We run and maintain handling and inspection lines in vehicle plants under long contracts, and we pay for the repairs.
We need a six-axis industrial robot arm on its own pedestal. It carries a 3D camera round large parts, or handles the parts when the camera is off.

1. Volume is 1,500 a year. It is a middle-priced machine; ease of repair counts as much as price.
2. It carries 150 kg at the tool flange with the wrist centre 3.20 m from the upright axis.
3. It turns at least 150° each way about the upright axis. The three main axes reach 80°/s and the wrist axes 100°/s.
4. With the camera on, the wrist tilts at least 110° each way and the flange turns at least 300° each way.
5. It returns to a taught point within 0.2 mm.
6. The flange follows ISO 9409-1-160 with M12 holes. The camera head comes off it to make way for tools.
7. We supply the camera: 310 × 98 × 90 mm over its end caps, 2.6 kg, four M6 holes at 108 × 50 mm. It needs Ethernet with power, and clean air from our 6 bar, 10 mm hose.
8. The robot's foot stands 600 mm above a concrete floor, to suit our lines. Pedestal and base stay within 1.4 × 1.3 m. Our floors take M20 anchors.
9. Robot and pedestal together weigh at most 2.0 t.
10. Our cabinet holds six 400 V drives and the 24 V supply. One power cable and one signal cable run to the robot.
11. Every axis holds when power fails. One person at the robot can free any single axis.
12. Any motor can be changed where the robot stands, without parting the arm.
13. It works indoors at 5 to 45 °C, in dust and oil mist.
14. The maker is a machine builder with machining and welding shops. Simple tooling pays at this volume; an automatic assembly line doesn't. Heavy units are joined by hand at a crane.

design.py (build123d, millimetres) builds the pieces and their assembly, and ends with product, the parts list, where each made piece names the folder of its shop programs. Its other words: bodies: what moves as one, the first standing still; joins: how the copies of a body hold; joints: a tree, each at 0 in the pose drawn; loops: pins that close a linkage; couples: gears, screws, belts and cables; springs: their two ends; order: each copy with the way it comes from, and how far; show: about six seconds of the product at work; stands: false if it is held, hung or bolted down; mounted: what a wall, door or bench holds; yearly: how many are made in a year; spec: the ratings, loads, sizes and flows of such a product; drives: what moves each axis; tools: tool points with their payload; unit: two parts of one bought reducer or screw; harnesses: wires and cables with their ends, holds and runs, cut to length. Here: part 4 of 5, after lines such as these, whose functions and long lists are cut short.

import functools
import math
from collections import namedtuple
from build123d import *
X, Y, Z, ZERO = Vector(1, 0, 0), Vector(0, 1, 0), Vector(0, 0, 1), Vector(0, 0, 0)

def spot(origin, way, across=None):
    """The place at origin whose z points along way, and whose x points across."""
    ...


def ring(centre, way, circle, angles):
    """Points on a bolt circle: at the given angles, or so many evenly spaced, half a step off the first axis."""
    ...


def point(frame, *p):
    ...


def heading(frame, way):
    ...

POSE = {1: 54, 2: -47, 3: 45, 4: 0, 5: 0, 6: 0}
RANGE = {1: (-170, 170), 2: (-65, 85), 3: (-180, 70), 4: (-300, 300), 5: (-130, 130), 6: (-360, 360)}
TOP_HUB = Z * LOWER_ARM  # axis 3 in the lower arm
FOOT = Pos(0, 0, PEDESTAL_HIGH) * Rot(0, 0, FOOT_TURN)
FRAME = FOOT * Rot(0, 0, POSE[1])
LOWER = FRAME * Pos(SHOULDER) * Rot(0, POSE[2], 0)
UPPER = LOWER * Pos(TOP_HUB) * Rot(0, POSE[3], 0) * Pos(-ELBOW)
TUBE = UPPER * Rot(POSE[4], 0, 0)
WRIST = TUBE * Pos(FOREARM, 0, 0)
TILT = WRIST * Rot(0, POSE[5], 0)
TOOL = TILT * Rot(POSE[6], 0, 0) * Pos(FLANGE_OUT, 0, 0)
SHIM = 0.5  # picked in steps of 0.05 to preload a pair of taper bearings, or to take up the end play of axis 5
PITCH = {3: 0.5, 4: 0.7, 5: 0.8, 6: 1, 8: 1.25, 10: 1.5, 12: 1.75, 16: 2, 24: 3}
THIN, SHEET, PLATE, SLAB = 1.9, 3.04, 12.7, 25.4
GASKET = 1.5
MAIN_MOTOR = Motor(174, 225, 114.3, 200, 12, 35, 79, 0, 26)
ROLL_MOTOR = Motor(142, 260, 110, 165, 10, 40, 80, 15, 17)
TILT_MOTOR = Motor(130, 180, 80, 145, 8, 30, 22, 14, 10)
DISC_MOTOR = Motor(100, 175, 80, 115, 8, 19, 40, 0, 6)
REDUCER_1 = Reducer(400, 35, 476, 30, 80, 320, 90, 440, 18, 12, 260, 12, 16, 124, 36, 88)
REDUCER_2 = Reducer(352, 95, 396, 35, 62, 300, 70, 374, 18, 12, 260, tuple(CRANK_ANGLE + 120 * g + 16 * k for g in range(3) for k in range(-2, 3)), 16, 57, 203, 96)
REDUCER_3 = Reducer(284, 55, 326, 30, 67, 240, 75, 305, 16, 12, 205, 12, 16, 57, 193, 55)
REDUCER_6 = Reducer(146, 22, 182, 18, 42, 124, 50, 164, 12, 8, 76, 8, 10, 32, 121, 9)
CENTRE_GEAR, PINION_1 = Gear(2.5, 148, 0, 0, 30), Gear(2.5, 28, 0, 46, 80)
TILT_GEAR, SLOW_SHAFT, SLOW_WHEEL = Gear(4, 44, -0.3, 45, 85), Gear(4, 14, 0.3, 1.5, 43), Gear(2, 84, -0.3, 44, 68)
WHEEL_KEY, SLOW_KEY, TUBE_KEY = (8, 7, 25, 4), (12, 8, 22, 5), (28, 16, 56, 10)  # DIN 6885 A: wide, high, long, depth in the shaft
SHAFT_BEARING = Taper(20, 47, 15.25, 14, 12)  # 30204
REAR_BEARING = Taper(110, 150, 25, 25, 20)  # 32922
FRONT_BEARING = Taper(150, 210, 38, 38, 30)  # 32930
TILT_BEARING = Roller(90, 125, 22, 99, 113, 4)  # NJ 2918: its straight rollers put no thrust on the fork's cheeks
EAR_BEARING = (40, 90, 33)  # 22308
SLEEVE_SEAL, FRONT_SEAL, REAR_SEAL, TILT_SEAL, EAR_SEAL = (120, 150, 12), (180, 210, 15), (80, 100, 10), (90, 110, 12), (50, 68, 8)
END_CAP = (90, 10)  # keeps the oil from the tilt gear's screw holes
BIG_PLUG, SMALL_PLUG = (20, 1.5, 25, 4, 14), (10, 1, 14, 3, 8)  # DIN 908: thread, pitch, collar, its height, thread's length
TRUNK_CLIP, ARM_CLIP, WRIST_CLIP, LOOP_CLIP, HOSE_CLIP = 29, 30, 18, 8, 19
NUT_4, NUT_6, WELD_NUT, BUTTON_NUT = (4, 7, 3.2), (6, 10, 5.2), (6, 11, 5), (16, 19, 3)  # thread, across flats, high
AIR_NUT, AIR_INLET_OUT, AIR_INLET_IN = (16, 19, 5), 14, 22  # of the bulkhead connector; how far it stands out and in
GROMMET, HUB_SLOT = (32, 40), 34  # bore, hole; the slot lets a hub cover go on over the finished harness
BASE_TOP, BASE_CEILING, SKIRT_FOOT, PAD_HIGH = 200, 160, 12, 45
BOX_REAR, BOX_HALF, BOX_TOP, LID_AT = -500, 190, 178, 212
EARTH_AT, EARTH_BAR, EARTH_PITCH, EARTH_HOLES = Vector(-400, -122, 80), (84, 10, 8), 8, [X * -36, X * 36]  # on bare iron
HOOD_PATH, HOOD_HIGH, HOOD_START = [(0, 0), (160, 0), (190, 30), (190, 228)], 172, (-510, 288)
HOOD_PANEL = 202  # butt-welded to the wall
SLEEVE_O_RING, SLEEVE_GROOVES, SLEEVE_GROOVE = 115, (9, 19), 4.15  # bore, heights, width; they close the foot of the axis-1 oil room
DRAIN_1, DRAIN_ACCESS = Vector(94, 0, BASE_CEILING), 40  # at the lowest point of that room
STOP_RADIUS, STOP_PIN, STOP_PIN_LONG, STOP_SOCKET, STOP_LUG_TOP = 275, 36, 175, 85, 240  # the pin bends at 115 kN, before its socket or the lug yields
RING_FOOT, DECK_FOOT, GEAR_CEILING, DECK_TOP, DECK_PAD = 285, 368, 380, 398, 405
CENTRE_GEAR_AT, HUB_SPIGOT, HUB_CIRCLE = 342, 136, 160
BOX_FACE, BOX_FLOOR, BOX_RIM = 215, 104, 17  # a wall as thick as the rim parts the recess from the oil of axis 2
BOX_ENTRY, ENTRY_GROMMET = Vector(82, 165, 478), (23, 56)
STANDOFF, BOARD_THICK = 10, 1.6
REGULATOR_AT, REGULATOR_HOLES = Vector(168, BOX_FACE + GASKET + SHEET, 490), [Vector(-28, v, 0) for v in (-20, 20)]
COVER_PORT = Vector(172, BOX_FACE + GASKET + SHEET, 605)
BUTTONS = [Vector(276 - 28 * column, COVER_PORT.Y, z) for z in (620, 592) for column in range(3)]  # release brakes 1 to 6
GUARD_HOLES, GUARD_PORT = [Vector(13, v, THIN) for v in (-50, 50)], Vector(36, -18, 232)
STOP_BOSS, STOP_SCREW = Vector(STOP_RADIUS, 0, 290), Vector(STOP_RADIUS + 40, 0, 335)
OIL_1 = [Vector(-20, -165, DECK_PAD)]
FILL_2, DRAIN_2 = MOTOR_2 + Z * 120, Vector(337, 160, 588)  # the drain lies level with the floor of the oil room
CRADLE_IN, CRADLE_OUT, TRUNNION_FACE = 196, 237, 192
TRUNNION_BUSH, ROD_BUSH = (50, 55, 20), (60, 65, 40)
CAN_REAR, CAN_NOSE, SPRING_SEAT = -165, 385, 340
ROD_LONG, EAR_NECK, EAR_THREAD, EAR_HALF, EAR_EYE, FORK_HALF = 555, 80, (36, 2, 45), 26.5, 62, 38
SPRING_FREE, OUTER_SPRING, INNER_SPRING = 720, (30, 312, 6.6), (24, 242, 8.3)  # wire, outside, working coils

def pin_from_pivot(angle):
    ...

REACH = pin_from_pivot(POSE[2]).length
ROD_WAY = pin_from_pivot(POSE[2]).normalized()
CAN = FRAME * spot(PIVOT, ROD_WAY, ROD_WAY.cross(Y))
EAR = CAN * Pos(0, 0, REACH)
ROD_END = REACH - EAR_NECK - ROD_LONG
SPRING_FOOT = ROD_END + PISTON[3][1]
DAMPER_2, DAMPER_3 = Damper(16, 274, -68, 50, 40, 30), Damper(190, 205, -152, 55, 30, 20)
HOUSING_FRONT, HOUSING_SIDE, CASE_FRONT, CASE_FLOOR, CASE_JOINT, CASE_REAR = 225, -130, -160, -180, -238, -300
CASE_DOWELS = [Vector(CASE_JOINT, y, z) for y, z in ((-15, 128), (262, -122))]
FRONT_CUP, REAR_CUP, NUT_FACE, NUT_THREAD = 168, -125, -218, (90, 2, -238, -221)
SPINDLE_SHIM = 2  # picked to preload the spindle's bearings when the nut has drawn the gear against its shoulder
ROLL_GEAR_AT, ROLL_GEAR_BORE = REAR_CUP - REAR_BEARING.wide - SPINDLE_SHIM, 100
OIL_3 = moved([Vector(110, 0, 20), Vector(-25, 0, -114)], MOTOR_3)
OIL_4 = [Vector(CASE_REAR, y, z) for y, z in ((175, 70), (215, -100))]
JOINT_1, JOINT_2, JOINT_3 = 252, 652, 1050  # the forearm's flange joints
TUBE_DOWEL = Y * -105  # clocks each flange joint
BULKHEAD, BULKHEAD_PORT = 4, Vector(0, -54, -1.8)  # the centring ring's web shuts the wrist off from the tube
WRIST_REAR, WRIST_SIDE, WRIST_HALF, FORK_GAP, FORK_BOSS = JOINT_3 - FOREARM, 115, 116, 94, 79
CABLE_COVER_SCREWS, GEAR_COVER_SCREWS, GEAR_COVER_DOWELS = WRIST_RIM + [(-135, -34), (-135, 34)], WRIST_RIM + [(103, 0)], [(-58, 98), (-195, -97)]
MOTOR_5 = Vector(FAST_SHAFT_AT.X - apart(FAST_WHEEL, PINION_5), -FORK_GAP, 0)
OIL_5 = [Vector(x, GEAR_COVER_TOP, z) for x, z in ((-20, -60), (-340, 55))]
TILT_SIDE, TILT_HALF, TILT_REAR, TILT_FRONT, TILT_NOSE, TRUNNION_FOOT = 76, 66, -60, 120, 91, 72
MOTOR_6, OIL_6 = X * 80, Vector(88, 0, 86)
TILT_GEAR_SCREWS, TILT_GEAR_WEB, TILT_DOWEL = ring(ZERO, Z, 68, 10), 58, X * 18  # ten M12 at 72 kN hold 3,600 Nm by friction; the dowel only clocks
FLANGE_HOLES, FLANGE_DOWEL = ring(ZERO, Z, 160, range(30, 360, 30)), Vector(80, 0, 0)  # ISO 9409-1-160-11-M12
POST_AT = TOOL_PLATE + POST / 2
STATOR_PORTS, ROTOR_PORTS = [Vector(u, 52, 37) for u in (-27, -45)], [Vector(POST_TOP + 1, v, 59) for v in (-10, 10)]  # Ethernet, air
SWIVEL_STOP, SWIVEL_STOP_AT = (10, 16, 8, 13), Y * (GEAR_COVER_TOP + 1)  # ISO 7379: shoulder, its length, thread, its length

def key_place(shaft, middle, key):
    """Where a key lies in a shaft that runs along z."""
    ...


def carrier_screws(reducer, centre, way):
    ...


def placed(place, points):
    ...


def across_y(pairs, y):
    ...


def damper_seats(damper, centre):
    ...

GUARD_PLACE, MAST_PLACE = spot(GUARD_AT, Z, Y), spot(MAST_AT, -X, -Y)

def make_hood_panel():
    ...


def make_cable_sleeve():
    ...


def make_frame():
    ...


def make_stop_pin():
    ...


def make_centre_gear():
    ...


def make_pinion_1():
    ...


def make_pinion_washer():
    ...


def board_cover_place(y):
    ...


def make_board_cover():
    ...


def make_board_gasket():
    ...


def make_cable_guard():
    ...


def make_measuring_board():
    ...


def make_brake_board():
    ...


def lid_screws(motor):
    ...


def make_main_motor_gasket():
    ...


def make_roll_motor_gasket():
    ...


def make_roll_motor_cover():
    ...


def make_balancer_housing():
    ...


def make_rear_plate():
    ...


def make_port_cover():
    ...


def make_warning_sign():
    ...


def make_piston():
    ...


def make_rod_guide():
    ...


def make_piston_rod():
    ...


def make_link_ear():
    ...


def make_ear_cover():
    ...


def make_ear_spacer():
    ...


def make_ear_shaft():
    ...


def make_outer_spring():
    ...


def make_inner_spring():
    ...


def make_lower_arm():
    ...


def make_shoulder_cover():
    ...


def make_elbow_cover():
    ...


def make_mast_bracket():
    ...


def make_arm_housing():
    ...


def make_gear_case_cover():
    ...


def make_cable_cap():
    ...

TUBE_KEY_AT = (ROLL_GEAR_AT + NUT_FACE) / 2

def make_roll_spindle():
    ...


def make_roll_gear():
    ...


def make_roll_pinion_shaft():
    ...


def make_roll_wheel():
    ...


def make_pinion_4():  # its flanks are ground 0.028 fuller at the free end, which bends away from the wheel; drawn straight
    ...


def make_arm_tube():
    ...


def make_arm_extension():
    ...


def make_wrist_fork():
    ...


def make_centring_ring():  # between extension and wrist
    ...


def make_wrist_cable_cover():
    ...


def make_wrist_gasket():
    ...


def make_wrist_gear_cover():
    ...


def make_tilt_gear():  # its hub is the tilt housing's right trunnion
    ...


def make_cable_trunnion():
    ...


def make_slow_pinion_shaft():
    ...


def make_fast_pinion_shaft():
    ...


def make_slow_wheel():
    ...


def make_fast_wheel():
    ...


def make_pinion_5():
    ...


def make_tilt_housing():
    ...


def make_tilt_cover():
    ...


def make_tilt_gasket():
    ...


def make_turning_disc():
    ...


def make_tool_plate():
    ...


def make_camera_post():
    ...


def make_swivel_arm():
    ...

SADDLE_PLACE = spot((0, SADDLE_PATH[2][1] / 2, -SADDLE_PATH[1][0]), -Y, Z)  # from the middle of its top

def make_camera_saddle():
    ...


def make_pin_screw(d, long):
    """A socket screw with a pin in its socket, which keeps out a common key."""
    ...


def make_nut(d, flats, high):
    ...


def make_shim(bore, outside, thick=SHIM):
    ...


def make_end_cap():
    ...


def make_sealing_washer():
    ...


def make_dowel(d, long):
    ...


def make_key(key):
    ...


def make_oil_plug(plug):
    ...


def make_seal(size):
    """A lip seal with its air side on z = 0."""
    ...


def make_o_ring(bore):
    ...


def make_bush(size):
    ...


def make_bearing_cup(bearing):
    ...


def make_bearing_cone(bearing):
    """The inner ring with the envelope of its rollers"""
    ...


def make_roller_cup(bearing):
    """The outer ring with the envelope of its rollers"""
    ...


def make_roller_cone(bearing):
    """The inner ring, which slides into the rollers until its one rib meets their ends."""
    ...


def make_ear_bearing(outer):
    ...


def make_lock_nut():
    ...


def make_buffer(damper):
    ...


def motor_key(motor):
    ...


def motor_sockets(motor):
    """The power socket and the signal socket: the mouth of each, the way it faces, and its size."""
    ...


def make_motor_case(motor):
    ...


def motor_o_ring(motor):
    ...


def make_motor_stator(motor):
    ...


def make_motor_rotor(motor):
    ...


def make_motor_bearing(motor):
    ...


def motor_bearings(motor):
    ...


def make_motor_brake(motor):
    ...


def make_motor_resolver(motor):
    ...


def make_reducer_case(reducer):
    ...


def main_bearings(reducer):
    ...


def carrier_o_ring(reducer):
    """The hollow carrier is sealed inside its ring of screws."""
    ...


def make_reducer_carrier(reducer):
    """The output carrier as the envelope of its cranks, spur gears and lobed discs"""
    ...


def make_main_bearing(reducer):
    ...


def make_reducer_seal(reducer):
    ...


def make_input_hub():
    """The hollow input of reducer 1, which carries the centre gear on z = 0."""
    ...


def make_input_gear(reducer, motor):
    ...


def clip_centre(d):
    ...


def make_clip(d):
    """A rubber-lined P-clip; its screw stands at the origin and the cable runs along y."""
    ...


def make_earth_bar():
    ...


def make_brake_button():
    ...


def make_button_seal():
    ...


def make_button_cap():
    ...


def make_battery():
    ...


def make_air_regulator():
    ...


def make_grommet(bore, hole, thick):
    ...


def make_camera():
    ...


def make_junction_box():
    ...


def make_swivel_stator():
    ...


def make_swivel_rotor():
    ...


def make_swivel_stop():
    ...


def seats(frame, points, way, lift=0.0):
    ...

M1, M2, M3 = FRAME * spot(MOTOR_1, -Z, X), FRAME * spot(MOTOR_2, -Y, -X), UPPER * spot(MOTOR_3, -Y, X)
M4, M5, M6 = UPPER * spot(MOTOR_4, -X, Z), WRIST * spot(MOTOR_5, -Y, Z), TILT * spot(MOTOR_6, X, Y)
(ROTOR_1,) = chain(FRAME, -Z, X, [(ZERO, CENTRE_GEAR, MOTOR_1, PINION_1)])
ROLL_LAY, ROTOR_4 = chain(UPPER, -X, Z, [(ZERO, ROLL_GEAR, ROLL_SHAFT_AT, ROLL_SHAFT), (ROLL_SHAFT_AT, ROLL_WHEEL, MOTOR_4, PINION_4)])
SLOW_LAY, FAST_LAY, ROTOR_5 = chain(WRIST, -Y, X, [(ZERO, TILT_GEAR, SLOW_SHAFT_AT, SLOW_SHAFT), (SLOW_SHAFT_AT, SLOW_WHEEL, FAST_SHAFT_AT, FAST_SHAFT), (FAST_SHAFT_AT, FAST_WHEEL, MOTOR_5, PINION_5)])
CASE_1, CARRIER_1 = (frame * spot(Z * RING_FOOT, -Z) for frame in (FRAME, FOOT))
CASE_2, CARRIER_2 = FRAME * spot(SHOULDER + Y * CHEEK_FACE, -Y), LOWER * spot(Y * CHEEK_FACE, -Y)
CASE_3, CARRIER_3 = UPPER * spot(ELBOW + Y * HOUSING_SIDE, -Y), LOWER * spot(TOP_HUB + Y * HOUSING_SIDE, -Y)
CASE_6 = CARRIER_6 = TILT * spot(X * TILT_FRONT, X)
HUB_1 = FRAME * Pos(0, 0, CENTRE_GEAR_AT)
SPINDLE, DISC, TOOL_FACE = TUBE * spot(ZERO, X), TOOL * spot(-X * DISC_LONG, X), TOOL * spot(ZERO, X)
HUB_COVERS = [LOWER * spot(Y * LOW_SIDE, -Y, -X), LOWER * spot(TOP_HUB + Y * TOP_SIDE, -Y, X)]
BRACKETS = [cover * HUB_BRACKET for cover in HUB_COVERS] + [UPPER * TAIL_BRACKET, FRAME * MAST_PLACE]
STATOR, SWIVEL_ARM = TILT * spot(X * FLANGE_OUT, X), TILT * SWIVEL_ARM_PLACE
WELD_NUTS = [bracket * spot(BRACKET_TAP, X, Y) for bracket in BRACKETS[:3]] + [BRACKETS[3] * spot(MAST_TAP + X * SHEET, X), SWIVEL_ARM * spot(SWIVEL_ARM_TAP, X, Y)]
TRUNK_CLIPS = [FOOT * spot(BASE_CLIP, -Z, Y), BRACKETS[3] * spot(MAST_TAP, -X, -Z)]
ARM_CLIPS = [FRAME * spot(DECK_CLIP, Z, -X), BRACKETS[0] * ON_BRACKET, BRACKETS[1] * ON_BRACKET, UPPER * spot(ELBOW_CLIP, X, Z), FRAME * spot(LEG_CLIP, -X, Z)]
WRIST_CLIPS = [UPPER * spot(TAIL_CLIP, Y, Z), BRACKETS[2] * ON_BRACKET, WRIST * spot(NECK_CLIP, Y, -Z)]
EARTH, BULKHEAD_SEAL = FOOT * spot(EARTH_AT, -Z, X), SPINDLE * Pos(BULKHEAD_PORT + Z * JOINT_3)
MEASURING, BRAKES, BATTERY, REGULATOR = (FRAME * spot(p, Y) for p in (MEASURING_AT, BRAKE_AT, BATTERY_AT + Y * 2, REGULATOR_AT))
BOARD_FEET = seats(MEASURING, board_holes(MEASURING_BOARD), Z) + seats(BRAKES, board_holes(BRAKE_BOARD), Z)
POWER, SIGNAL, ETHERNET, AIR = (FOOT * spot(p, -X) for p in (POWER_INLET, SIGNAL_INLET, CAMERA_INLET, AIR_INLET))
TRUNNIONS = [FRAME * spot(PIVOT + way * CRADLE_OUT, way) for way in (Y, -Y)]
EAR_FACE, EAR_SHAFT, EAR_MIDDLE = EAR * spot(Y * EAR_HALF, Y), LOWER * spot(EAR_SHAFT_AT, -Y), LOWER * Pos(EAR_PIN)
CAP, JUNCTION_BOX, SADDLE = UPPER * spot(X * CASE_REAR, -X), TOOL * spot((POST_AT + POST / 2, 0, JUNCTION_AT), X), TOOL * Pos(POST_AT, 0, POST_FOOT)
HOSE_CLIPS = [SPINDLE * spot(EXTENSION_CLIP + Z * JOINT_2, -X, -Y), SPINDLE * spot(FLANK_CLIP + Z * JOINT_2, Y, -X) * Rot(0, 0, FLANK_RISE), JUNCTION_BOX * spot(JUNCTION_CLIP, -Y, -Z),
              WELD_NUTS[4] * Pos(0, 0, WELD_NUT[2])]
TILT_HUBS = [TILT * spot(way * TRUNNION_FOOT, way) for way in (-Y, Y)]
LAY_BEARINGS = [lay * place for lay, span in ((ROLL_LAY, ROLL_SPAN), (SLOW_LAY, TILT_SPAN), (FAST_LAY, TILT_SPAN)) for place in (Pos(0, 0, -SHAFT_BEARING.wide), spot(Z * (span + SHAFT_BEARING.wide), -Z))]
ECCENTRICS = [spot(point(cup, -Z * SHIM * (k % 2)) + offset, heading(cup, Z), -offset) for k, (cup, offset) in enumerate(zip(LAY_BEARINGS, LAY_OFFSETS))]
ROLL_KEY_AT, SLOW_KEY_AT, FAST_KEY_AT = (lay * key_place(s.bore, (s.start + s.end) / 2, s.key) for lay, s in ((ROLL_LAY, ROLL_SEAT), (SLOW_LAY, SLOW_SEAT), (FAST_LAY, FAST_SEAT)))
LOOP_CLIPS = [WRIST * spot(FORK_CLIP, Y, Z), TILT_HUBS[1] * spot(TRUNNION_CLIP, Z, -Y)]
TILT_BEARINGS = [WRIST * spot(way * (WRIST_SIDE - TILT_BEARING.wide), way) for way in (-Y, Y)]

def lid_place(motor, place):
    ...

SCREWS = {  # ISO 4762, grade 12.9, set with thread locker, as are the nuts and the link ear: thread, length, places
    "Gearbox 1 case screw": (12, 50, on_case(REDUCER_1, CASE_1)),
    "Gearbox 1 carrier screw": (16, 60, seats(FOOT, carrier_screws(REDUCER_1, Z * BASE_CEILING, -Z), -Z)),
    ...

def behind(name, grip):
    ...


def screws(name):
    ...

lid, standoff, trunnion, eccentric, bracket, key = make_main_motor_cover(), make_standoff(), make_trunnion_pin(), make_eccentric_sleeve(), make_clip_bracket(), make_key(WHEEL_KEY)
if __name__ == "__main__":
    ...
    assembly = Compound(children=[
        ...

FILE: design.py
        FOOT * spot((HOOD_START[0] - HOOD_PATH[-1][0], HOOD_START[1] - HOOD_PATH[-1][1] - HOOD_PANEL / 2, LID_AT - HOOD_HIGH / 2), X) * make_hood_panel(),  # Hood panel-1
        FOOT * Pos(0, 0, BASE_CEILING) * make_cable_sleeve(),  # Cable sleeve-1
        *[FOOT * Pos(0, 0, BASE_CEILING + z) * make_o_ring(SLEEVE_O_RING) for z in SLEEVE_GROOVES],  # Sleeve O-ring
        EARTH * make_earth_bar(),  # Earth bar-1
        FRAME * make_frame(),  # Frame-1
        FRAME * spot(Z * (GEAR_CEILING + SLEEVE_SEAL[2]), -Z) * make_seal(SLEEVE_SEAL),  # Sleeve seal-1
        FRAME * Pos(STOP_BOSS + Z * STOP_SOCKET) * make_stop_pin(),  # Stop pin-1
        CASE_1 * make_reducer_case(REDUCER_1),  # Gearbox 1 case-1
        CARRIER_1 * make_reducer_carrier(REDUCER_1),  # Gearbox 1 carrier-1
        *[CASE_1 * place * make_main_bearing(REDUCER_1) for place in main_bearings(REDUCER_1)],  # Gearbox 1 main bearing
        CASE_1 * make_reducer_seal(REDUCER_1),  # Gearbox 1 seal-1
        CARRIER_1 * Pos(0, 0, REDUCER_1.face - 1.2) * make_o_ring(carrier_o_ring(REDUCER_1)),  # Gearbox 1 O-ring-1
        CASE_2 * make_reducer_case(REDUCER_2),  # Gearbox 2 case-1
        CARRIER_2 * make_reducer_carrier(REDUCER_2),  # Gearbox 2 carrier-1
        *[CASE_2 * place * make_main_bearing(REDUCER_2) for place in main_bearings(REDUCER_2)],  # Gearbox 2 main bearing
        CASE_2 * make_reducer_seal(REDUCER_2),  # Gearbox 2 seal-1
        CARRIER_2 * Pos(0, 0, REDUCER_2.face - 1.2) * make_o_ring(carrier_o_ring(REDUCER_2)),  # Gearbox 2 O-ring-1
        CASE_3 * make_reducer_case(REDUCER_3),  # Gearbox 3 case-1
        CARRIER_3 * make_reducer_carrier(REDUCER_3),  # Gearbox 3 carrier-1
        *[CASE_3 * place * make_main_bearing(REDUCER_3) for place in main_bearings(REDUCER_3)],  # Gearbox 3 main bearing
        CASE_3 * make_reducer_seal(REDUCER_3),  # Gearbox 3 seal-1
        CARRIER_3 * Pos(0, 0, REDUCER_3.face - 1.2) * make_o_ring(carrier_o_ring(REDUCER_3)),  # Gearbox 3 O-ring-1
        CASE_6 * make_reducer_case(REDUCER_6),  # Gearbox 6 case-1
        CARRIER_6 * make_reducer_carrier(REDUCER_6),  # Gearbox 6 carrier-1
        *[CASE_6 * place * make_main_bearing(REDUCER_6) for place in main_bearings(REDUCER_6)],  # Gearbox 6 main bearing
        CASE_6 * make_reducer_seal(REDUCER_6),  # Gearbox 6 seal-1
        CARRIER_6 * Pos(0, 0, REDUCER_6.face - 1.2) * make_o_ring(carrier_o_ring(REDUCER_6)),  # Gearbox 6 O-ring-1
        HUB_1 * make_input_hub(),  # Gearbox 1 input-1
        M2 * make_input_gear(REDUCER_2, MAIN_MOTOR),  # Gearbox 2 input-1
        M3 * make_input_gear(REDUCER_3, MAIN_MOTOR),  # Gearbox 3 input-1
        M6 * make_input_gear(REDUCER_6, DISC_MOTOR),  # Gearbox 6 input-1
        HUB_1 * make_centre_gear(),  # Centre gear-1
        ROTOR_1 * make_pinion_1(),  # Pinion 1-1
        ROTOR_1 * Pos(0, 0, PINION_1.end) * make_pinion_washer(),  # Pinion washer-1
        *[m * make_motor_case(MAIN_MOTOR) for m in (M1, M2, M3)],  # Main motor case
        *[m * make_motor_stator(MAIN_MOTOR) for m in (M1, M2, M3)],  # Main motor stator
        *[m * make_motor_rotor(MAIN_MOTOR) for m in (ROTOR_1, M2, M3)],  # Main motor rotor
        *[m * p * make_motor_bearing(MAIN_MOTOR) for m in (M1, M2, M3) for p in motor_bearings(MAIN_MOTOR)],  # Main motor bearing
        *[m * make_motor_brake(MAIN_MOTOR) for m in (M1, M2, M3)],  # Main motor brake
        *[m * make_motor_resolver(MAIN_MOTOR) for m in (M1, M2, M3)],  # Main motor resolver
        *[m * Pos(0, 0, -1.2) * make_o_ring(motor_o_ring(MAIN_MOTOR)) for m in (M1, M2, M3)],  # Main motor O-ring
        *[lid_place(MAIN_MOTOR, m) * lid for m in (M1, M2, M3)],  # Main motor cover
        M4 * make_motor_case(ROLL_MOTOR),  # Motor 4 case-1
        M4 * make_motor_stator(ROLL_MOTOR),  # Motor 4 stator-1
        ROTOR_4 * make_motor_rotor(ROLL_MOTOR),  # Motor 4 rotor-1
        M4 * make_motor_brake(ROLL_MOTOR),  # Motor 4 brake-1
        M4 * make_motor_resolver(ROLL_MOTOR),  # Motor 4 resolver-1
        *[M4 * p * make_motor_bearing(ROLL_MOTOR) for p in motor_bearings(ROLL_MOTOR)],  # Motor 4 bearing
        M4 * Pos(0, 0, -1.2) * make_o_ring(motor_o_ring(ROLL_MOTOR)),  # Motor 4 O-ring-1
        M5 * make_motor_case(TILT_MOTOR),  # Motor 5 case-1
        M5 * make_motor_stator(TILT_MOTOR),  # Motor 5 stator-1
        ROTOR_5 * make_motor_rotor(TILT_MOTOR),  # Motor 5 rotor-1
        M5 * make_motor_brake(TILT_MOTOR),  # Motor 5 brake-1
        M5 * make_motor_resolver(TILT_MOTOR),  # Motor 5 resolver-1
        *[M5 * p * make_motor_bearing(TILT_MOTOR) for p in motor_bearings(TILT_MOTOR)],  # Motor 5 bearing
        M5 * Pos(0, 0, -1.2) * make_o_ring(motor_o_ring(TILT_MOTOR)),  # Motor 5 O-ring-1
        M6 * make_motor_case(DISC_MOTOR),  # Motor 6 case-1
        M6 * make_motor_stator(DISC_MOTOR),  # Motor 6 stator-1
        M6 * make_motor_rotor(DISC_MOTOR),  # Motor 6 rotor-1
        M6 * make_motor_brake(DISC_MOTOR),  # Motor 6 brake-1
        M6 * make_motor_resolver(DISC_MOTOR),  # Motor 6 resolver-1
        *[M6 * p * make_motor_bearing(DISC_MOTOR) for p in motor_bearings(DISC_MOTOR)],  # Motor 6 bearing
        M6 * Pos(0, 0, -1.2) * make_o_ring(motor_o_ring(DISC_MOTOR)),  # Motor 6 O-ring-1
        lid_place(ROLL_MOTOR, M4) * make_roll_motor_cover(),  # Roll motor cover-1
        *[lid_place(MAIN_MOTOR, m) * Pos(0, 0, -GASKET) * make_main_motor_gasket() for m in (M1, M2, M3)],  # Main motor gasket
        lid_place(ROLL_MOTOR, M4) * Pos(0, 0, -GASKET) * make_roll_motor_gasket(),  # Roll motor gasket-1
        *[foot * Pos(0, 0, -STANDOFF) * standoff for foot in BOARD_FEET],  # Standoff
        MEASURING * make_measuring_board(),  # Measuring board-1
        BRAKES * make_brake_board(),  # Brake board-1
        BATTERY * make_battery(),  # Battery-1
        FRAME * board_cover_place(BOX_FACE + GASKET) * make_board_gasket(),  # Board gasket-1
        FRAME * board_cover_place(REGULATOR_AT.Y) * make_board_cover(),  # Board cover-1
        FRAME * spot(COVER_PORT, Y) * make_grommet(0, 20, SHEET),  # Blanking grommet-1
        *[place * make_brake_button() for place in seats(FRAME, BUTTONS, Y)],  # Brake button
        *[place * make_button_cap() for place in seats(FRAME, BUTTONS, Y)],  # Brake button cap
        *[place * make_button_seal() for place in seats(FRAME, BUTTONS, Y)],  # Brake button seal
        *[place * make_nut(*BUTTON_NUT) for place in seats(FRAME, BUTTONS, -Y, SHEET)],  # Button nut
        FRAME * spot(BOX_ENTRY, -X) * make_grommet(*ENTRY_GROMMET, BOX_RIM),  # Entry grommet-1
        REGULATOR * make_air_regulator(),  # Air regulator-1
        FRAME * GUARD_PLACE * make_cable_guard(),  # Cable guard-1
        FRAME * GUARD_PLACE * spot(GUARD_PORT, X) * make_grommet(*GROMMET, THIN),  # Grommet-1
        CAN * make_balancer_housing(),  # Balancer housing-1
        CAN * Pos(0, 0, CAN_REAR - PLATE) * make_rear_plate(),  # Rear plate-1
        CAN * Pos(0, 0, CAN_REAR - PLATE - SHEET) * make_port_cover(),  # Port cover-1
        CAN * Pos(0, 0, CAN_REAR - PLATE - THIN) * make_warning_sign(),  # Warning sign-1
        CAN * Pos(0, 0, CAN_NOSE) * make_rod_guide(),  # Rod guide-1
        *[CAN * Pos(0, 0, CAN_NOSE + z) * make_bush(ROD_BUSH) for z in (-105, -24)],  # Rod bush
        *[CAN * spot(way * TRUNNION_FACE, -way) * make_bush(TRUNNION_BUSH) for way in (Y, -Y)],  # Trunnion bush
        *[place * trunnion for place in TRUNNIONS],  # Trunnion pin
        CAN * Pos(0, 0, SPRING_FOOT) * make_outer_spring(),  # Outer spring-1
        CAN * Pos(0, 0, SPRING_FOOT) * make_inner_spring(),  # Inner spring-1
        CAN * Pos(0, 0, ROD_END) * make_piston(),  # Piston-1
        CAN * Pos(0, 0, ROD_END) * make_piston_rod(),  # Piston rod-1
        EAR * make_link_ear(),  # Link ear-1
        EAR * spot(ZERO, Y) * make_ear_bearing(True),  # Ear bearing outer ring-1
        EAR_MIDDLE * spot(ZERO, Y) * make_ear_bearing(False),  # Ear bearing inner ring-1
        EAR_FACE * make_ear_cover(),  # Ear cover-1
        *[EAR * spot(way * EAR_HALF, -way) * make_seal(EAR_SEAL) for way in (-Y, Y)],  # Ear seal
        EAR_MIDDLE * spot(Y * EAR_BEARING[2] / 2, Y) * make_ear_spacer(),  # Ear spacer-1
        EAR_SHAFT * make_ear_shaft(),  # Ear shaft-1
        LOWER * make_lower_arm(),  # Lower arm-1
        *[LOWER * seat * make_buffer(DAMPER_2) for seat in damper_seats(DAMPER_2, ZERO)],  # Shoulder damper
        *[LOWER * seat * make_buffer(DAMPER_3) for seat in damper_seats(DAMPER_3, TOP_HUB)],  # Elbow damper
        HUB_COVERS[0] * make_shoulder_cover(),  # Shoulder cover-1
        HUB_COVERS[1] * make_elbow_cover(),  # Elbow cover-1
        *[place * bracket for place in BRACKETS[:3]],  # Clip bracket
        BRACKETS[3] * make_mast_bracket(),  # Mast bracket-1
        *[place * make_nut(*WELD_NUT) for place in WELD_NUTS],  # Weld nut
        *[place * make_nut(*NUT_6) for place in behind("Bracket screw", 2 * SHEET)[:4]],  # Nut M6
        *[place * make_nut(*NUT_4) for place in behind("Regulator screw", 5 + SHEET) + behind("Inlet screw", 4 + SHEET)],  # Nut M4
        *[place * make_sealing_washer() for place in behind("Regulator screw", 4 + SHEET)],  # Sealing washer
        *[cover * Pos(0, 0, SHEET) * make_grommet(*GROMMET, SHEET) for cover in HUB_COVERS],  # Hub grommet
        *[place * make_clip(TRUNK_CLIP) for place in TRUNK_CLIPS],  # Trunk clip
        *[place * make_clip(ARM_CLIP) for place in ARM_CLIPS],  # Arm clip
        *[place * make_clip(WRIST_CLIP) for place in WRIST_CLIPS],  # Wrist clip
        *[place * make_clip(LOOP_CLIP) for place in LOOP_CLIPS],  # Loop clip
        *[place * make_clip(HOSE_CLIP) for place in HOSE_CLIPS],  # Hose clip
        UPPER * make_arm_housing(),  # Arm housing-1
        UPPER * make_gear_case_cover(),  # Gear case cover-1
        CAP * make_cable_cap(),  # Cable cap-1
        UPPER * spot(X * FRONT_CUP, X) * make_bearing_cup(FRONT_BEARING),  # Front bearing cup-1
        TUBE * spot(X * FRONT_CUP, X) * make_bearing_cone(FRONT_BEARING),  # Front bearing cone-1
        UPPER * spot(X * REAR_CUP, -X) * make_bearing_cup(REAR_BEARING),  # Rear bearing cup-1
        TUBE * spot(X * REAR_CUP, -X) * make_bearing_cone(REAR_BEARING),  # Rear bearing cone-1
        UPPER * spot(X * (HOUSING_FRONT - 1), -X) * make_seal(FRONT_SEAL),  # Front seal-1
        UPPER * spot(X * CASE_REAR, X) * make_seal(REAR_SEAL),  # Rear seal-1
        SPINDLE * make_roll_spindle(),  # Roll spindle-1
        SPINDLE * key_place(ROLL_GEAR_BORE, TUBE_KEY_AT, TUBE_KEY) * make_key(TUBE_KEY),  # Spindle key-1
        SPINDLE * Pos(0, 0, ROLL_GEAR_AT) * make_shim(REAR_BEARING.bore, 126, SPINDLE_SHIM),  # Spindle shim-1
        TUBE * spot(X * ROLL_GEAR_AT, -X) * make_roll_gear(),  # Roll gear-1
        TUBE * spot(X * NUT_FACE, -X) * make_lock_nut(),  # Lock nut-1
        ROLL_LAY * make_roll_pinion_shaft(),  # Roll pinion shaft-1
        ROLL_LAY * make_roll_wheel(),  # Roll wheel-1
        ROTOR_4 * make_pinion_4(),  # Pinion 4-1
        *[place * key for place in (ROLL_KEY_AT, FAST_KEY_AT)],  # Wheel key
        SLOW_KEY_AT * make_key(SLOW_KEY),  # Slow wheel key-1
        *[place * eccentric for place in ECCENTRICS],  # Eccentric sleeve
        *[place * make_bearing_cup(SHAFT_BEARING) for place in LAY_BEARINGS],  # Shaft bearing cup
        *[place * make_bearing_cone(SHAFT_BEARING) for place in LAY_BEARINGS],  # Shaft bearing cone
        *[place * make_dowel(8, 20) for place in seats(UPPER, CASE_DOWELS, X, -10) + seats(WRIST, across_y(GEAR_COVER_DOWELS, -WRIST_SIDE), Y, -10) + seats(TILT_HUBS[0], [TILT_DOWEL], Z, -10)],  # Dowel
        *[SPINDLE * Pos(TUBE_DOWEL + Z * (joint - 10)) * make_dowel(8, 20) for joint in (JOINT_1, JOINT_2, JOINT_3)],  # Dowel
        *[place * make_oil_plug(BIG_PLUG) for place in seats(FOOT, [DRAIN_1], -Z) + seats(FRAME, OIL_1, Z) + seats(FRAME, [FILL_2, DRAIN_2], Y) + seats(UPPER, OIL_3, Y) + seats(UPPER, OIL_4, -X)],  # Oil plug
        *[place * make_oil_plug(SMALL_PLUG) for place in seats(WRIST, OIL_5, -Y, -1) + seats(TILT, [OIL_6], Z)],  # Wrist oil plug
        SPINDLE * Pos(0, 0, JOINT_1) * make_arm_tube(),  # Arm tube-1
        SPINDLE * Pos(0, 0, JOINT_2) * make_arm_extension(),  # Arm extension-1
        SPINDLE * Pos(0, 0, JOINT_3) * make_centring_ring(),  # Centring ring-1
        BULKHEAD_SEAL * make_grommet(WRIST_CLIP, GROMMET[1] + 2, BULKHEAD),  # Wrist grommet-1
        WRIST * make_wrist_fork(),  # Wrist fork-1
        WRIST * board_cover_place(WRIST_SIDE + GASKET) * make_wrist_gasket(),  # Wrist gasket-1
        WRIST * make_wrist_cable_cover(),  # Wrist cable cover-1
        WRIST * make_wrist_gear_cover(),  # Wrist gear cover-1
        ROTOR_5 * make_pinion_5(),  # Pinion 5-1
        FAST_LAY * make_fast_wheel(),  # Fast wheel-1
        FAST_LAY * make_fast_pinion_shaft(),  # Fast pinion shaft-1
        SLOW_LAY * make_slow_wheel(),  # Slow wheel-1
        SLOW_LAY * make_slow_pinion_shaft(),  # Slow pinion shaft-1
        TILT_HUBS[0] * make_tilt_gear(),  # Tilt gear-1
        TILT_HUBS[1] * make_cable_trunnion(),  # Cable trunnion-1
        *[place * make_roller_cup(TILT_BEARING) for place in TILT_BEARINGS],  # Tilt bearing cup
        *[place * make_roller_cone(TILT_BEARING) for place in TILT_BEARINGS],  # Tilt bearing cone
        *[WRIST * spot(way * FORK_BOSS, way) * make_seal(TILT_SEAL) for way in (-Y, Y)],  # Tilt seal
        TILT * make_tilt_housing(),  # Tilt housing-1
        TILT * Pos(-GASKET, 0, 0) * make_tilt_cover(),  # Tilt cover-1
        TILT * spot(X * TILT_REAR, -X, Y) * make_tilt_gasket(),  # Tilt gasket-1
        TILT_HUBS[0] * Pos(0, 0, TILT_GEAR.end - END_CAP[1]) * make_end_cap(),  # Tilt gear cap-1
        TILT * spot(Y * WRIST_SIDE, Y) * make_shim(TILT_BEARING.bore, 110),  # Tilt shim-1
        *[place * Pos(0, 0, -SHIM) * make_shim(37, SHAFT_BEARING.outside) for place in LAY_BEARINGS[1::2]],  # Shaft shim
        DISC * make_turning_disc(),  # Turning disc-1
        TOOL_FACE * Pos(FLANGE_DOWEL - Z * 14) * make_dowel(12, 24),  # Tool dowel-1
        TOOL_FACE * make_tool_plate(),  # Tool plate-1
        TOOL_FACE * make_swivel_rotor(),  # Swivel rotor-1
        STATOR * make_swivel_stator(),  # Swivel stator-1

        SWIVEL_ARM * make_swivel_arm(),  # Swivel arm-1
        WRIST * spot(SWIVEL_STOP_AT, -Y) * make_swivel_stop(),  # Swivel stop-1
        TOOL * Pos(POST_AT, 0, 0) * make_camera_post(),  # Camera post-1
        SADDLE * SADDLE_PLACE * make_camera_saddle(),  # Camera saddle-1
        SADDLE * Pos(0, 0, -SHEET) * make_camera(),  # Camera-1
        JUNCTION_BOX * make_junction_box(),  # Junction box-1
        *screws("Gearbox 1 case screw"),  # Gearbox 1 case screw
        *screws("Gearbox 1 carrier screw"),  # Gearbox 1 carrier screw
        *screws("Centre gear screw"),  # Centre gear screw
        *screws("Sleeve screw"),  # Sleeve screw
        *screws("Bottom cover screw"),  # Bottom cover screw
        *screws("Connector plate screw"),  # Connector plate screw
        *screws("Inlet screw"),  # Inlet screw
        *screws("Earth screw"),  # Earth screw
        *screws("Hood screw"),  # Hood screw
        *screws("Stop pin screw"),  # Stop pin screw
        *screws("Main motor screw"),  # Main motor screw
        *screws("Motor cover screw"),  # Motor cover screw
        *screws("Pinion screw"),  # Pinion screw
        *screws("Input gear screw"),  # Input gear screw
        *screws("Gearbox 2 case screw"),  # Gearbox 2 case screw
        *screws("Gearbox 2 carrier screw"),  # Gearbox 2 carrier screw
        *screws("Board screw"),  # Board screw
        *screws("Battery screw"),  # Battery screw
        *screws("Board cover screw"),  # Board cover screw
        *screws("Regulator screw"),  # Regulator screw
        *screws("Guard screw"),  # Guard screw
        *screws("Trunnion screw"),  # Trunnion screw
        *[place * make_pin_screw(10, 30) for place in SCREWS["Rear plate screw"][2]],  # Rear plate screw
        *screws("Port cover screw"),  # Port cover screw
        *screws("Sign screw"),  # Sign screw
        *screws("Guide screw"),  # Guide screw
        *screws("Piston screw"),  # Piston screw
        *screws("Ear cover screw"),  # Ear cover screw
        *screws("Ear shaft screw"),  # Ear shaft screw
        *screws("Hub cover screw"),  # Hub cover screw
        *screws("Bracket screw"),  # Bracket screw
        *screws("Clip screw"),  # Clip screw
        *screws("Gearbox 3 case screw"),  # Gearbox 3 case screw
        *screws("Gearbox 3 carrier screw"),  # Gearbox 3 carrier screw
        *screws("Motor 4 screw"),  # Motor 4 screw
        *screws("Gear case screw"),  # Gear case screw
        *screws("Cap screw"),  # Cap screw
        *screws("Tube screw"),  # Tube screw
        *screws("Extension screw"),  # Extension screw
        *screws("Wrist screw"),  # Wrist screw
        *screws("Motor 5 screw"),  # Motor 5 screw
        *screws("Cable cover screw"),  # Cable cover screw
        *screws("Gear cover screw"),  # Gear cover screw
        *screws("Tilt gear screw"),  # Tilt gear screw
        *screws("Cable trunnion screw"),  # Cable trunnion screw
        *screws("Motor 6 screw"),  # Motor 6 screw
        *screws("Gearbox 6 input screw"),  # Gearbox 6 input screw
        *screws("Gearbox 6 case screw"),  # Gearbox 6 case screw
        *screws("Tilt cover screw"),  # Tilt cover screw
        *screws("Disc screw"),  # Disc screw
        *screws("Tool screw"),  # Tool screw
        *screws("Swivel screw"),  # Swivel screw
        *screws("Swivel arm screw"),  # Swivel arm screw
        *screws("Camera screw"),  # Camera screw
        *screws("Junction box screw"),  # Junction box screw
    ])


# ================================================================ the product
ORANGE, GREY, SLATE = "#e2621f paint", "#8d9290 paint", "#666c7c paint"
IRON, ALLOY, MILD, GEAR_STEEL, TOUGH, RUBBER = "ductile iron", "aluminium A356", "mild steel S235", "case-hardening steel 16MnCr5", "alloy steel 42CrMo4", "rubber NBR"
BUTTON_NAME = "momentary push button 16 mm with guard collar, IP67, 5 A 250 V"
SWIVEL_NAME = "rotary feed-through for a robot tool, 110 x 62, IP65: slip ring for Gigabit Ethernet with PoE, 8 ways 2 A, and rotary union for air, 10 bar, 120 rpm"


def made(material, finish, *names, **words):
    return {name: {"folder": name.lower().replace(" ", "_"), "material": material, "finish": finish, **words} for name in names}


def bought(name, finish, material, grams, threads=()):
    return {"bought": name, "finish": finish, "material": material, "grams": round(grams, 1), **({"threads": list(threads)} if threads else {})}


def thread(d, start, end, male=False, pitch=None):
    return {"male": male, "d": d, "pitch": pitch or PITCH[d], "from": start, "to": end}


def motor_pieces(label, motor, name):
    lid = [thread(5, p - Z * motor.long, p - Z * (motor.long - 14)) for p in lid_screws(motor)] if motor in (MAIN_MOTOR, ROLL_MOTOR) else []
    tip = [] if motor.socket else [thread(motor_key(motor)[0], Z * motor.out, Z * (motor.out - 24))]
    parts = [("case", ORANGE, "aluminium", 410, lid), ("stator", "copper", "steel and copper", 210, []), ("rotor", "ground steel", "steel", 240, tip),
             ("bearing", "ground steel", "bearing steel 100Cr6", 10, []), ("brake", "blackened steel", "steel", 110, []), ("resolver", "zinc steel", "steel", 10, [])]
    return {**{f"{label} {part}": bought(name, finish, material, share * motor.kg, threads) for part, finish, material, share, threads in parts},
            f"{label} O-ring": {"bought": f"ORING {motor_o_ring(motor)}x3", "material": RUBBER, "finish": "black rubber"}}


def gearbox_pieces(axis, reducer, name):
    holes = [thread(reducer.out_screw, p, p - Z * (2 * reducer.out_screw + 2)) for p in carrier_screws(reducer, Z * reducer.face, Z)]
    hub = [thread(8, p, p - Z * 17) for p in ring(ZERO, Z, HUB_CIRCLE, 6)] if axis == 1 else []
    parts = [("case", "#26302c paint" if axis == 6 else ORANGE, "steel", 320, []), ("carrier", "ground steel", "steel", 600, holes), ("input", "ground steel", "hardened steel", 45 if axis == 1 else 14, hub),
             ("main bearing", "ground steel", "bearing steel 100Cr6", 32, []), ("seal", "black rubber", RUBBER, 2, [])]
    return {**{f"Gearbox {axis} {part}": bought(name, finish, material, share * reducer.kg, threads) for part, finish, material, share, threads in parts},
            f"Gearbox {axis} O-ring": {"bought": f"ORING {carrier_o_ring(reducer)}x3", "material": RUBBER, "finish": "black rubber"}}


def bearing_pieces(label, number, bearing, grams, kind="taper", cup=0.35):
    name = f"{kind} roller bearing {number}, {bearing.bore} x {bearing.outside} x {bearing.wide}"
    return {f"{label} {part}": bought(name, "ground steel", "bearing steel 100Cr6", share * grams) for part, share in (("cup", cup), ("cone", 1 - cup))}


def seal_piece(size, grams):
    return bought("rotary shaft seal {} x {} x {}, type AS, nbr".format(*size), "black rubber", RUBBER, grams)


def spring_piece(wire, outside, coils):
    rate, grams = 78500 * wire**4 / (8 * (outside - wire) ** 3 * coils), 0.00785 * (math.pi * wire) ** 2 / 4 * (outside - wire) * (coils + 1.2)
    return bought(f"compression spring EN 13906-1, wire {wire}, outside {outside}, free length {SPRING_FREE}, {rate:.0f} N/mm, hot-coiled 51CrV4, ground, peened and preset", "blackened steel", "spring steel", grams)


def some(name, *numbers):
    return [f"{name}-{n}" for n in numbers]


def span(name, first, last):
    return some(name, *range(first, last + 1))


def every(*names):
    """All screws of a name, or the one copy of another piece."""
    return [copy for name in names for copy in span(name, 1, len(SCREWS[name][2]) if name in SCREWS else 1)]


def stator(label, n=1):
    return [f"{label} {part}-{n}" for part in ("case", "stator", "brake", "resolver")] + some(f"{label} bearing", 2 * n - 1, 2 * n)


def main_motor(n):
    return stator("Main motor", n) + some("Main motor O-ring", n) + some("Main motor cover", n) + some("Main motor gasket", n) + span("Main motor screw", 4 * n - 3, 4 * n) + span("Motor cover screw", 4 * n - 3, 4 * n)


def gear_case(axis):
    return every(f"Gearbox {axis} case", f"Gearbox {axis} seal") + some(f"Gearbox {axis} main bearing", 1, 2)


def gearbox(axis):
    return gear_case(axis) + every(f"Gearbox {axis} carrier")


def hinge(name, on, moves, frame, at, axis, limits=None):
    return {"name": name, "type": "hinge", "on": on, "moves": moves, "at": point(frame, at), "axis": heading(frame, axis), **({"range": limits} if limits else {})}


def robot_axis(n, on, moves, frame, at, axis):
    return hinge(f"axis {n}", on, moves, frame, at, axis, [end - POSE[n] for end in RANGE[n]])


def geared(follows, drive, pinion, pinion_gear, wheel_copy, wheel_gear):
    return {"follows": follows, "drive": drive, "ratio": -wheel_gear.teeth / pinion_gear.teeth, "between": [pinion, wheel_copy]}


def put(copies, frame=None, way=Z, travel=80):
    copies = copies if isinstance(copies, list) else [copies] if copies.split("-")[-1].isdigit() else every(copies)
    return {"put": copies, **({"from": heading(frame, way), "travel": travel} if frame is not None else {})}


def stack(frame, way, travel, *items):
    """Things that go on one after another from the same side."""
    return [put([item] if isinstance(item, str) and item[0] == "@" else item, frame, way, travel) for item in items]


def group(name, *steps):
    return {"group": name, "steps": list(steps)}


def lay_shaft(name, place, key, way, *cones):
    """A pinion shaft, onto which its wheel and bearing cones are pressed on the bench."""
    return group(f"{name.lower()} lay shaft", put(f"{name} pinion shaft"), put(key, place, X, 10), put(f"{name} wheel", place, way), *[put(f"Shaft bearing cone-{n}", place, -Z if n % 2 else Z, 30) for n in cones])


def put_along(copy, frame, *moves):
    return {"put": [copy], "path": [heading(frame, move) for move in moves]}


def fit_clips(*numbers):
    return [step for n in numbers for step in stack(CLIPS[n - 1][1], Z, 25, CLIPS[n - 1][0], f"Clip screw-{n}")]


def round_tube(name, way):
    """A ring of flange screws, brought in beside the tube from above and from below."""
    return [{"put": some(name, *numbers), "path": [heading(TUBE, way) * 48, heading(TUBE, side) * 150]} for numbers, side in (((1, 2, 3, 10, 11, 12), Z), (range(4, 10), -Z))]


def fit_main_motor(n, place):
    return stack(place, -Z, 260, f"@motor {n}", span("Main motor screw", 4 * n - 3, 4 * n), f"Main motor gasket-{n}", f"Main motor cover-{n}", span("Motor cover screw", 4 * n - 3, 4 * n))


def pose(*angles):
    return {f"axis {n}": angle - POSE[n] for n, angle in enumerate(angles, 1)}


BRACKET_COPIES = span("Clip bracket", 1, 3) + every("Mast bracket", "Swivel arm")
BUTTON_COPIES = [copy for part in ("", " cap", " seal") for copy in span(f"Brake button{part}", 1, len(BUTTONS))]
CLIP_KINDS = [("Trunk", TRUNK_CLIPS, TRUNK_CLIP), ("Arm", ARM_CLIPS, ARM_CLIP), ("Wrist", WRIST_CLIPS, WRIST_CLIP), ("Loop", LOOP_CLIPS, LOOP_CLIP), ("Hose", HOSE_CLIPS, HOSE_CLIP)]
CLIPS = [(f"{name} clip-{n}", place, d) for name, places, d in CLIP_KINDS for n, place in enumerate(places, 1)]
SWINGS = [math.degrees(math.atan2(ROD_WAY.Z, ROD_WAY.X) - math.atan2(p.Z, p.X)) for p in map(pin_from_pivot, range(RANGE[2][0], RANGE[2][1] + 1, 5))]
STROKE = [pin_from_pivot(0).length - REACH - 0.5, pin_from_pivot(RANGE[2][1]).length - REACH + 0.5]

# The rails all come from the controller's cabinet, whose stop button opens the drives' contactors and the brake output:
#   3 x 400 V from six drives, 18 A for axes 1 to 3 and 6, 4.5 and 4 A for the wrist: power inlet 1 to 18, one screened cable to each motor's power socket
#   protective earth: the inlet's leading contact, 6 mm2 to the earth bar in the base, and from there a core to each motor
#   24 V 5 A, fused, for the six brakes (3.9 A in all), and the controller's release output: power inlet 25 to 28, brake board J1; J2 has a pair to each brake, J3 to each button
#   24 V 0.5 A and RS-422 for the measuring board: signal inlet, J1; J2 and J3 have a screened cable to each motor's resolver and thermistor; the 3.6 V battery is on J4
#   48 V power over Ethernet for the camera, 0.6 A, from an injector on the 24 V: camera inlet, swivel, junction box
#   air at 6 bar: air inlet, through axis 1 to the filter and regulator; from there at 0.3 bar through the swivel to the junction box, which it keeps free of dust, and on to the camera
MOTOR_AMPS, BRAKE_AMPS = {1: 18, 2: 18, 3: 18, 4: 6, 5: 4.5, 6: 4}, {1: 0.8, 2: 0.8, 3: 0.8, 4: 0.6, 5: 0.5, 6: 0.4}
MOTOR_WIRE = {1: 4, 2: 4, 3: 4, 4: 1.5, 5: 0.75, 6: 0.75}  # mm2
INSULATION = {n: "600 V PTFE" if n < 4 else "600 V" for n in MOTOR_WIRE}  # the main axes' cores run warm in the trunk
ROUND_PLUGS, WRIST_PLUGS = {"motor": "M23 6", "resolver": "M12 8"}, {"motor": "Mini-Fit 2x2", "resolver": "Micro-Fit 2x5"}  # the wrist's lie in its sealed room
INLINE_AT = [Vector(-256, MOTOR_5.Y + TILT_MOTOR.long + lift, z) for lift, z in ((5.5, -8), (4, -30))]  # clipped to the back of motor 5


def end(copy, by, frame, at, out, **words):
    return {"on": copy, "by": by, "at": point(frame, at), "out": heading(frame, out), **words}


def motor_plugs(n, copy, motor, place, **words):
    kinds = WRIST_PLUGS if motor in (TILT_MOTOR, DISC_MOTOR) else ROUND_PLUGS
    return {f"{name} {n}": end(copy, kind, place, mouth, way, row=heading(place, Y if kinds is ROUND_PLUGS else Y.cross(way)), keyed="by the length of its branch", **words) for (name, kind), (mouth, way, _) in zip(kinds.items(), motor_sockets(motor))}


def inline_plugs(way, mate=None):
    """One side of the two plug pairs at which the wrist loop parts from the manipulator's harness."""
    return {f"{name} joint": end("Motor 5 case-1", kind, WRIST, at, way, row=heading(WRIST, Z), **({"mates": f"{mate}.{name} joint"} if mate else {})) for (name, kind), at in zip(WRIST_PLUGS.items(), INLINE_AT)}


def hold(frame, at, along, **words):
    return {"at": point(frame, at), "along": heading(frame, Vector(along).normalized()), **words}


def run(start, long, frame, points, finish, **words):
    return {"via": [start, long, *placed(frame, points), finish], **words}


def cable(kind, start, finish, *cores):
    return {"kind": kind, "from": start, "to": finish, "cores": [[net, str(a), str(b), colour, amps] for net, a, b, colour, amps in cores]}


def ethernet(start, finish):
    return {"kind": "Cat6 robot cable, blue", "d": 6, "from": start, "to": finish, "amps": 0.6}


def hose(start, finish, d):
    return {"kind": f"PU hose {d}x{d - 2}, blue", "d": d, "from": start, "to": finish}


def power_cores(n):
    return [(f"{phase}{n}", colour, MOTOR_AMPS[n]) for phase, colour in zip("UVW", ("black", "brown", "grey"))] + [("PE", "green-yellow", 0)]


def brake_cores(n):
    return [(f"BRAKE{n}", "red", BRAKE_AMPS[n]), ("0V", "blue", BRAKE_AMPS[n])]


def signal_cores(n):
    """Resolver and thermistor; the last core is the thermistor's return."""
    return [(f"EXCITE_{'AB'[n > 3]}", "white", 0.01), ("GND", "brown", 0.01), (f"SIN{n}", "green", 0), ("REF", "yellow", 0), (f"COS{n}", "grey", 0), ("REF", "pink", 0), (f"PTC{n}", "violet", 0), ("GND", "black", 0)]


def axis_cables(n):
    motor, resolver = (f"{name} {'joint' if n == 6 else n}" for name in ROUND_PLUGS)
    brake, first, column = *((motor, 5) if n < 5 else (resolver, 9)), 4 * ((n - 1) % 3) + 1
    return [cable(f"4x{MOTOR_WIRE[n]} screened torsion robot cable {INSULATION[n]}", "jackets", motor, *[(net, 4 * n - 3 + k, k + 1, *rest) for k, (net, *rest) in enumerate(power_cores(n))]),
            cable("2x0.34 robot cable", "brakes", brake, *[(net, n + 6 * k, first + k, *rest) for k, (net, *rest) in enumerate(brake_cores(n))]),
            cable("8x0.14 screened robot cable", f"resolvers {'AB'[n > 3]}", resolver, *[(net, column + k // 2 + 12 * (k % 2), k + 1, *rest) for k, (net, *rest) in enumerate(signal_cores(n))])]


def inlet_cores(n):
    """Where the motor cables' jackets end, their phases go on to the inlet and their earth cores to the bar."""
    return [[net, f"earth.{n}" if net == "PE" else f"power.{3 * n - 2 + k}", f"jackets.{4 * n - 3 + k}", f"{MOTOR_WIRE[n]} mm2 flex {INSULATION[n]} {colour}", amps] for k, (net, colour, amps) in enumerate(power_cores(n))]


def loop_wires(name, size, cores):
    return [[net, f"{name} joint.{pin}", f"{name} 6.{pin}", f"{size} {colour}", amps] for pin, (net, colour, amps) in enumerate(cores, 1)]


CLIP_NAMES = ("base", "mast", "deck", "shoulder", "elbow", "housing", "leg", "tail", "cap", "neck", "fork", "trunnion", "forearm", "flank", "head", "swivel")
CLOSED_LATER = {"shoulder": "Clip screw-4", "elbow": "Clip screw-5", "fork": "Clip screw-11", "trunnion": "Clip screw-12", "swivel": "Clip screw-16"}
CLIP_HOLDS = {name: hold(place, clip_centre(d), Y, by=clip, **({"after": CLOSED_LATER[name]} if name in CLOSED_LATER else {})) for name, (clip, place, d) in zip(CLIP_NAMES, CLIPS)}
LOOP_HOLDS, HEAD_HOLDS = ({name: CLIP_HOLDS.pop(name) for name in names} for names in (("fork", "trunnion"), ("head",)))
HARNESSES = [
    {"name": "Manipulator", "after": "Clip screw-10",
     "ends": {
         "power": end("Connector plate-1", "heavy-duty 29", POWER, -Z * 22, -Z, drawn="Power inlet-1", amps=40, fitted_in_place=True),  # pins 1 to 9 are the 40 A contacts
         "signal": end("Connector plate-1", "M23 12", SIGNAL, -Z * 18, -Z, drawn="Signal inlet-1", fitted_in_place=True),
         "ethernet": end("Connector plate-1", "M12 8", ETHERNET, -Z * 10, -Z, drawn="Camera inlet-1", fitted_in_place=True),
         "air inlet": end("Air inlet-1", "fitting", AIR, -Z * AIR_INLET_IN, -Z),
         "regulator": end("Air regulator-1", "fitting", REGULATOR, (-20, 40, 26), -X, after="@board cover"),
         "air": end("Air regulator-1", "fitting", REGULATOR, (54, 20, 20), X, after="@board cover"),
         "camera": end("Swivel stator-1", "M12 8", STATOR, STATOR_PORTS[0], Y, after="Tool screw-3"),
         "purge": end("Swivel stator-1", "fitting", STATOR, STATOR_PORTS[1], Y, after="Tool screw-3"),
         "earth": end("Earth bar-1", "ferrule", EARTH, (0, -EARTH_BAR[1] / 2, EARTH_BAR[2] / 2), -Y, row=heading(EARTH, X), pitch=EARTH_PITCH),
         "jackets": hold(FOOT, (-375, -2, 61), X, by="strip"),
         **{name: {"board": "Measuring board-1", "ref": ref, "keyed": "by the length of its branch"} for name, ref in (("serial", "J1"), ("resolvers A", "J2"), ("resolvers B", "J3"))},
         **{name: {"board": "Brake board-1", "ref": ref} for name, ref in (("brake supply", "J1"), ("brakes", "J2"))},
         **{name: plug for n, m in enumerate((M1, M2, M3), 1) for name, plug in motor_plugs(n, f"Main motor case-{n}", MAIN_MOTOR, m).items()},
         **motor_plugs(4, "Motor 4 case-1", ROLL_MOTOR, M4, exit=heading(UPPER, X)), **motor_plugs(5, "Motor 5 case-1", TILT_MOTOR, M5), **inline_plugs(-X, "Wrist loop")},
     "holds": {
         **CLIP_HOLDS, "motor 2 fan": hold(FRAME, (42, 336, 708), (0.55, 0.1, 0.8)),
         "frame fan": hold(FRAME, (52, 170, 542), (0.35, 0, -1)), "box fan": hold(FRAME, (125, 172, 482), (1, 0.2, 0.2)),
         "elbow fan": hold(UPPER, (250, 60, -165), Y), "wrist fan": hold(WRIST, (-385, 92, 6), (1, 1.1, 0.2)),
         **{name: hold(TILT, at, along, tie="Swivel arm-1", after="Clip screw-16") for name, at, along in (
             ("rear tie", (70, -223, -21), X), ("front tie", (135, -223, -21), X), ("knee tie", (211, -155, -22), (0.5, 0.87, 0)))}},
     "runs": [
         run("power", 118, FOOT, [], "jackets"),
         run("earth", 155, FOOT, [(-415, -70, 70), (-420, -25, 62)], "jackets"),
         run("jackets", 86, FOOT, [], "base"),
         run("signal", 235, FOOT, [], "base"),
         run("ethernet", 230, FOOT, [], "base"),
         run("air inlet", 255, FOOT, [], "base"),
         # the cables lie loose and greased in the sleeve of axis 1, so that they wind round one another; they are rated for 360 degrees a metre each way
         run("base", 865, FOOT, [(-120, 0, 62), (-30, 0, 100), (5, 0, 190), (0, 0, 400)], "mast"),
         run("mast", 310, FRAME, [(9, 37, 640), (23, 93, 662), (38, 150, 638)], "frame fan", cover="braid"),
         run("frame fan", 118, FRAME, [(32, 152, 602)], "motor 1"),
         run("frame fan", 145, FRAME, [(25, 135, 592)], "resolver 1"),
         run("frame fan", 280, FRAME, [(26, 200, 615), (10, 264, 637), (22, 322, 675)], "motor 2 fan", cover="sleeve"),
         run("motor 2 fan", 148, FRAME, [(90, 338, 765)], "motor 2"),
         run("motor 2 fan", 160, FRAME, [(105, 336, 748)], "resolver 2"),
         run("frame fan", 120, FRAME, [(58, 168, 495), (90, 166, 478)], "box fan"),
         run("box fan", 120, FRAME, [(165, 182, 515)], "serial"),
         run("box fan", 152, FRAME, [(185, 192, 518)], "resolvers A"),
         run("box fan", 195, FRAME, [(215, 198, 520)], "resolvers B"),
         run("box fan", 115, FRAME, [(180, 176, 480)], "brake supply"),
         run("box fan", 150, FRAME, [(195, 188, 488)], "brakes"),
         run("frame fan", 205, FRAME, [(58, 190, 485), (72, 228, 456), (105, 244, 450)], "regulator"),
         run("frame fan", 235, FRAME, [(62, 145, 465)], "leg", cover="braid"),
         run("leg", 290, FRAME, [(84, -30, 436), (115, -90, 428), (195, -118, 424)], "deck", cover="braid"),
         run("air", 630, FRAME, [(310, 236, 470), (365, 160, 445), (365, -20, 425), (260, -110, 425)], "deck"),
         run("deck", 700, FRAME, [(240, -340, 432), (265, -450, 540), (300, -455, 700), (316, -400, 768)], "shoulder", cover="braid"),
         run("shoulder", 1455, LOWER, [(4, -262, 24), (15, -235, 110), (50, -220, 600), (10, -268, 1100), (0, -274, 1200), (0, -298, 1258)], "elbow", cover="braid"),
         run("elbow", 765, UPPER, [(25, -460, -190), (120, -505, -150), (215, -455, -110), (240, -330, -98)], "housing", cover="braid"),
         run("housing", 240, UPPER, [(245, -50, -140)], "elbow fan", cover="braid"),
         run("elbow fan", 170, UPPER, [(228, 145, -188)], "motor 3", cover="sleeve"),
         run("elbow fan", 190, UPPER, [(220, 148, -168)], "resolver 3"),
         run("elbow fan", 450, UPPER, [(240, 165, -110), (215, 195, 20), (160, 205, 100)], "motor 4", cover="sleeve"),
         run("elbow fan", 455, UPPER, [(236, 178, -110), (210, 210, 15), (160, 232, 78)], "resolver 4"),
         run("elbow fan", 650, UPPER, [(225, 200, -135), (110, 258, -160), (-60, 258, -200), (-140, 222, -192)], "tail", cover="sleeve"),
         run("tail", 550, UPPER, [(-330, 190, -205), (-395, 100, -215), (-388, 12, -140), (-378, 0, -50), (-362, 0, -12)], "cap", cover="white sleeve"),
         run("cap", 1545, UPPER, [(-100, 0, 0), (300, 0, -10), (700, 10, -40), (960, 50, -4), (1050, 54, 0)], "neck"),
         run("neck", 77, WRIST, [], "wrist fan"),
         run("wrist fan", 158, WRIST, [(-338, 140, 30), (-303, 130, 44)], "motor 5"),
         run("wrist fan", 185, WRIST, [(-320, 146, 22), (-276, 130, 42)], "resolver 5"),
         run("wrist fan", 130, WRIST, [(-340, 108, -2)], "motor joint"),
         run("wrist fan", 140, WRIST, [(-340, 108, -18)], "resolver joint"),
         run("elbow fan", 1360, UPPER, [(280, 175, -85), (315, 155, 95), (350, 0, 170), (390, -160, 75), (435, -160, -110), (490, -60, -180), (575, -10, -140)], "forearm", cover="blue conduit 14"),
         run("forearm", 425, WRIST, [(-800, -45, -125), (-690, -105, -95), (-610, -130, -50)], "flank", cover="blue conduit 14"),
         # the slack for the whole travel of axis 5 stands in a bow to the right of the wrist instead of lying on it
         run("flank", 920, WRIST, [(-530, -140, 85), (-470, -210, 150), (-380, -310, 150), (-270, -340, 90), (-170, -290, 20), (-90, -242, -15)], "swivel", cover="blue conduit 14"),
         run("swivel", 99, TILT, [], "rear tie"),
         run("rear tie", 65, TILT, [], "front tie"),
         run("front tie", 110, TILT, [], "knee tie"),
         run("knee tie", 72, TILT, [], "camera"),
         run("knee tie", 115, TILT, [], "purge")],
     "wires": [["PE", "power.PE", "earth.7", "6 mm2 flex green-yellow"], *[wire for n in MOTOR_AMPS for wire in inlet_cores(n)]],
     "cables": [
         *[c for n in MOTOR_AMPS for c in axis_cables(n)], ethernet("ethernet", "camera"), hose("air inlet", "regulator", 6), hose("air", "purge", 6),
         cable("4x0.75 robot cable", "power", "brake supply", ("+24V", 25, 1, "red", 3.9), ("RELEASE", 26, 2, "white", 3.9), ("0V", 27, 3, "blue", 2), ("0V", 28, 4, "black", 2)),
         cable("6x0.14 screened robot cable", "signal", "serial", *[(net, pin, pin, colour, 0.1) for pin, (net, colour) in enumerate(zip(
             ("+24VS", "TX_P", "RX_P", "GND", "TX_N", "RX_N"), ("white", "green", "grey", "brown", "yellow", "pink")), 1)])]},
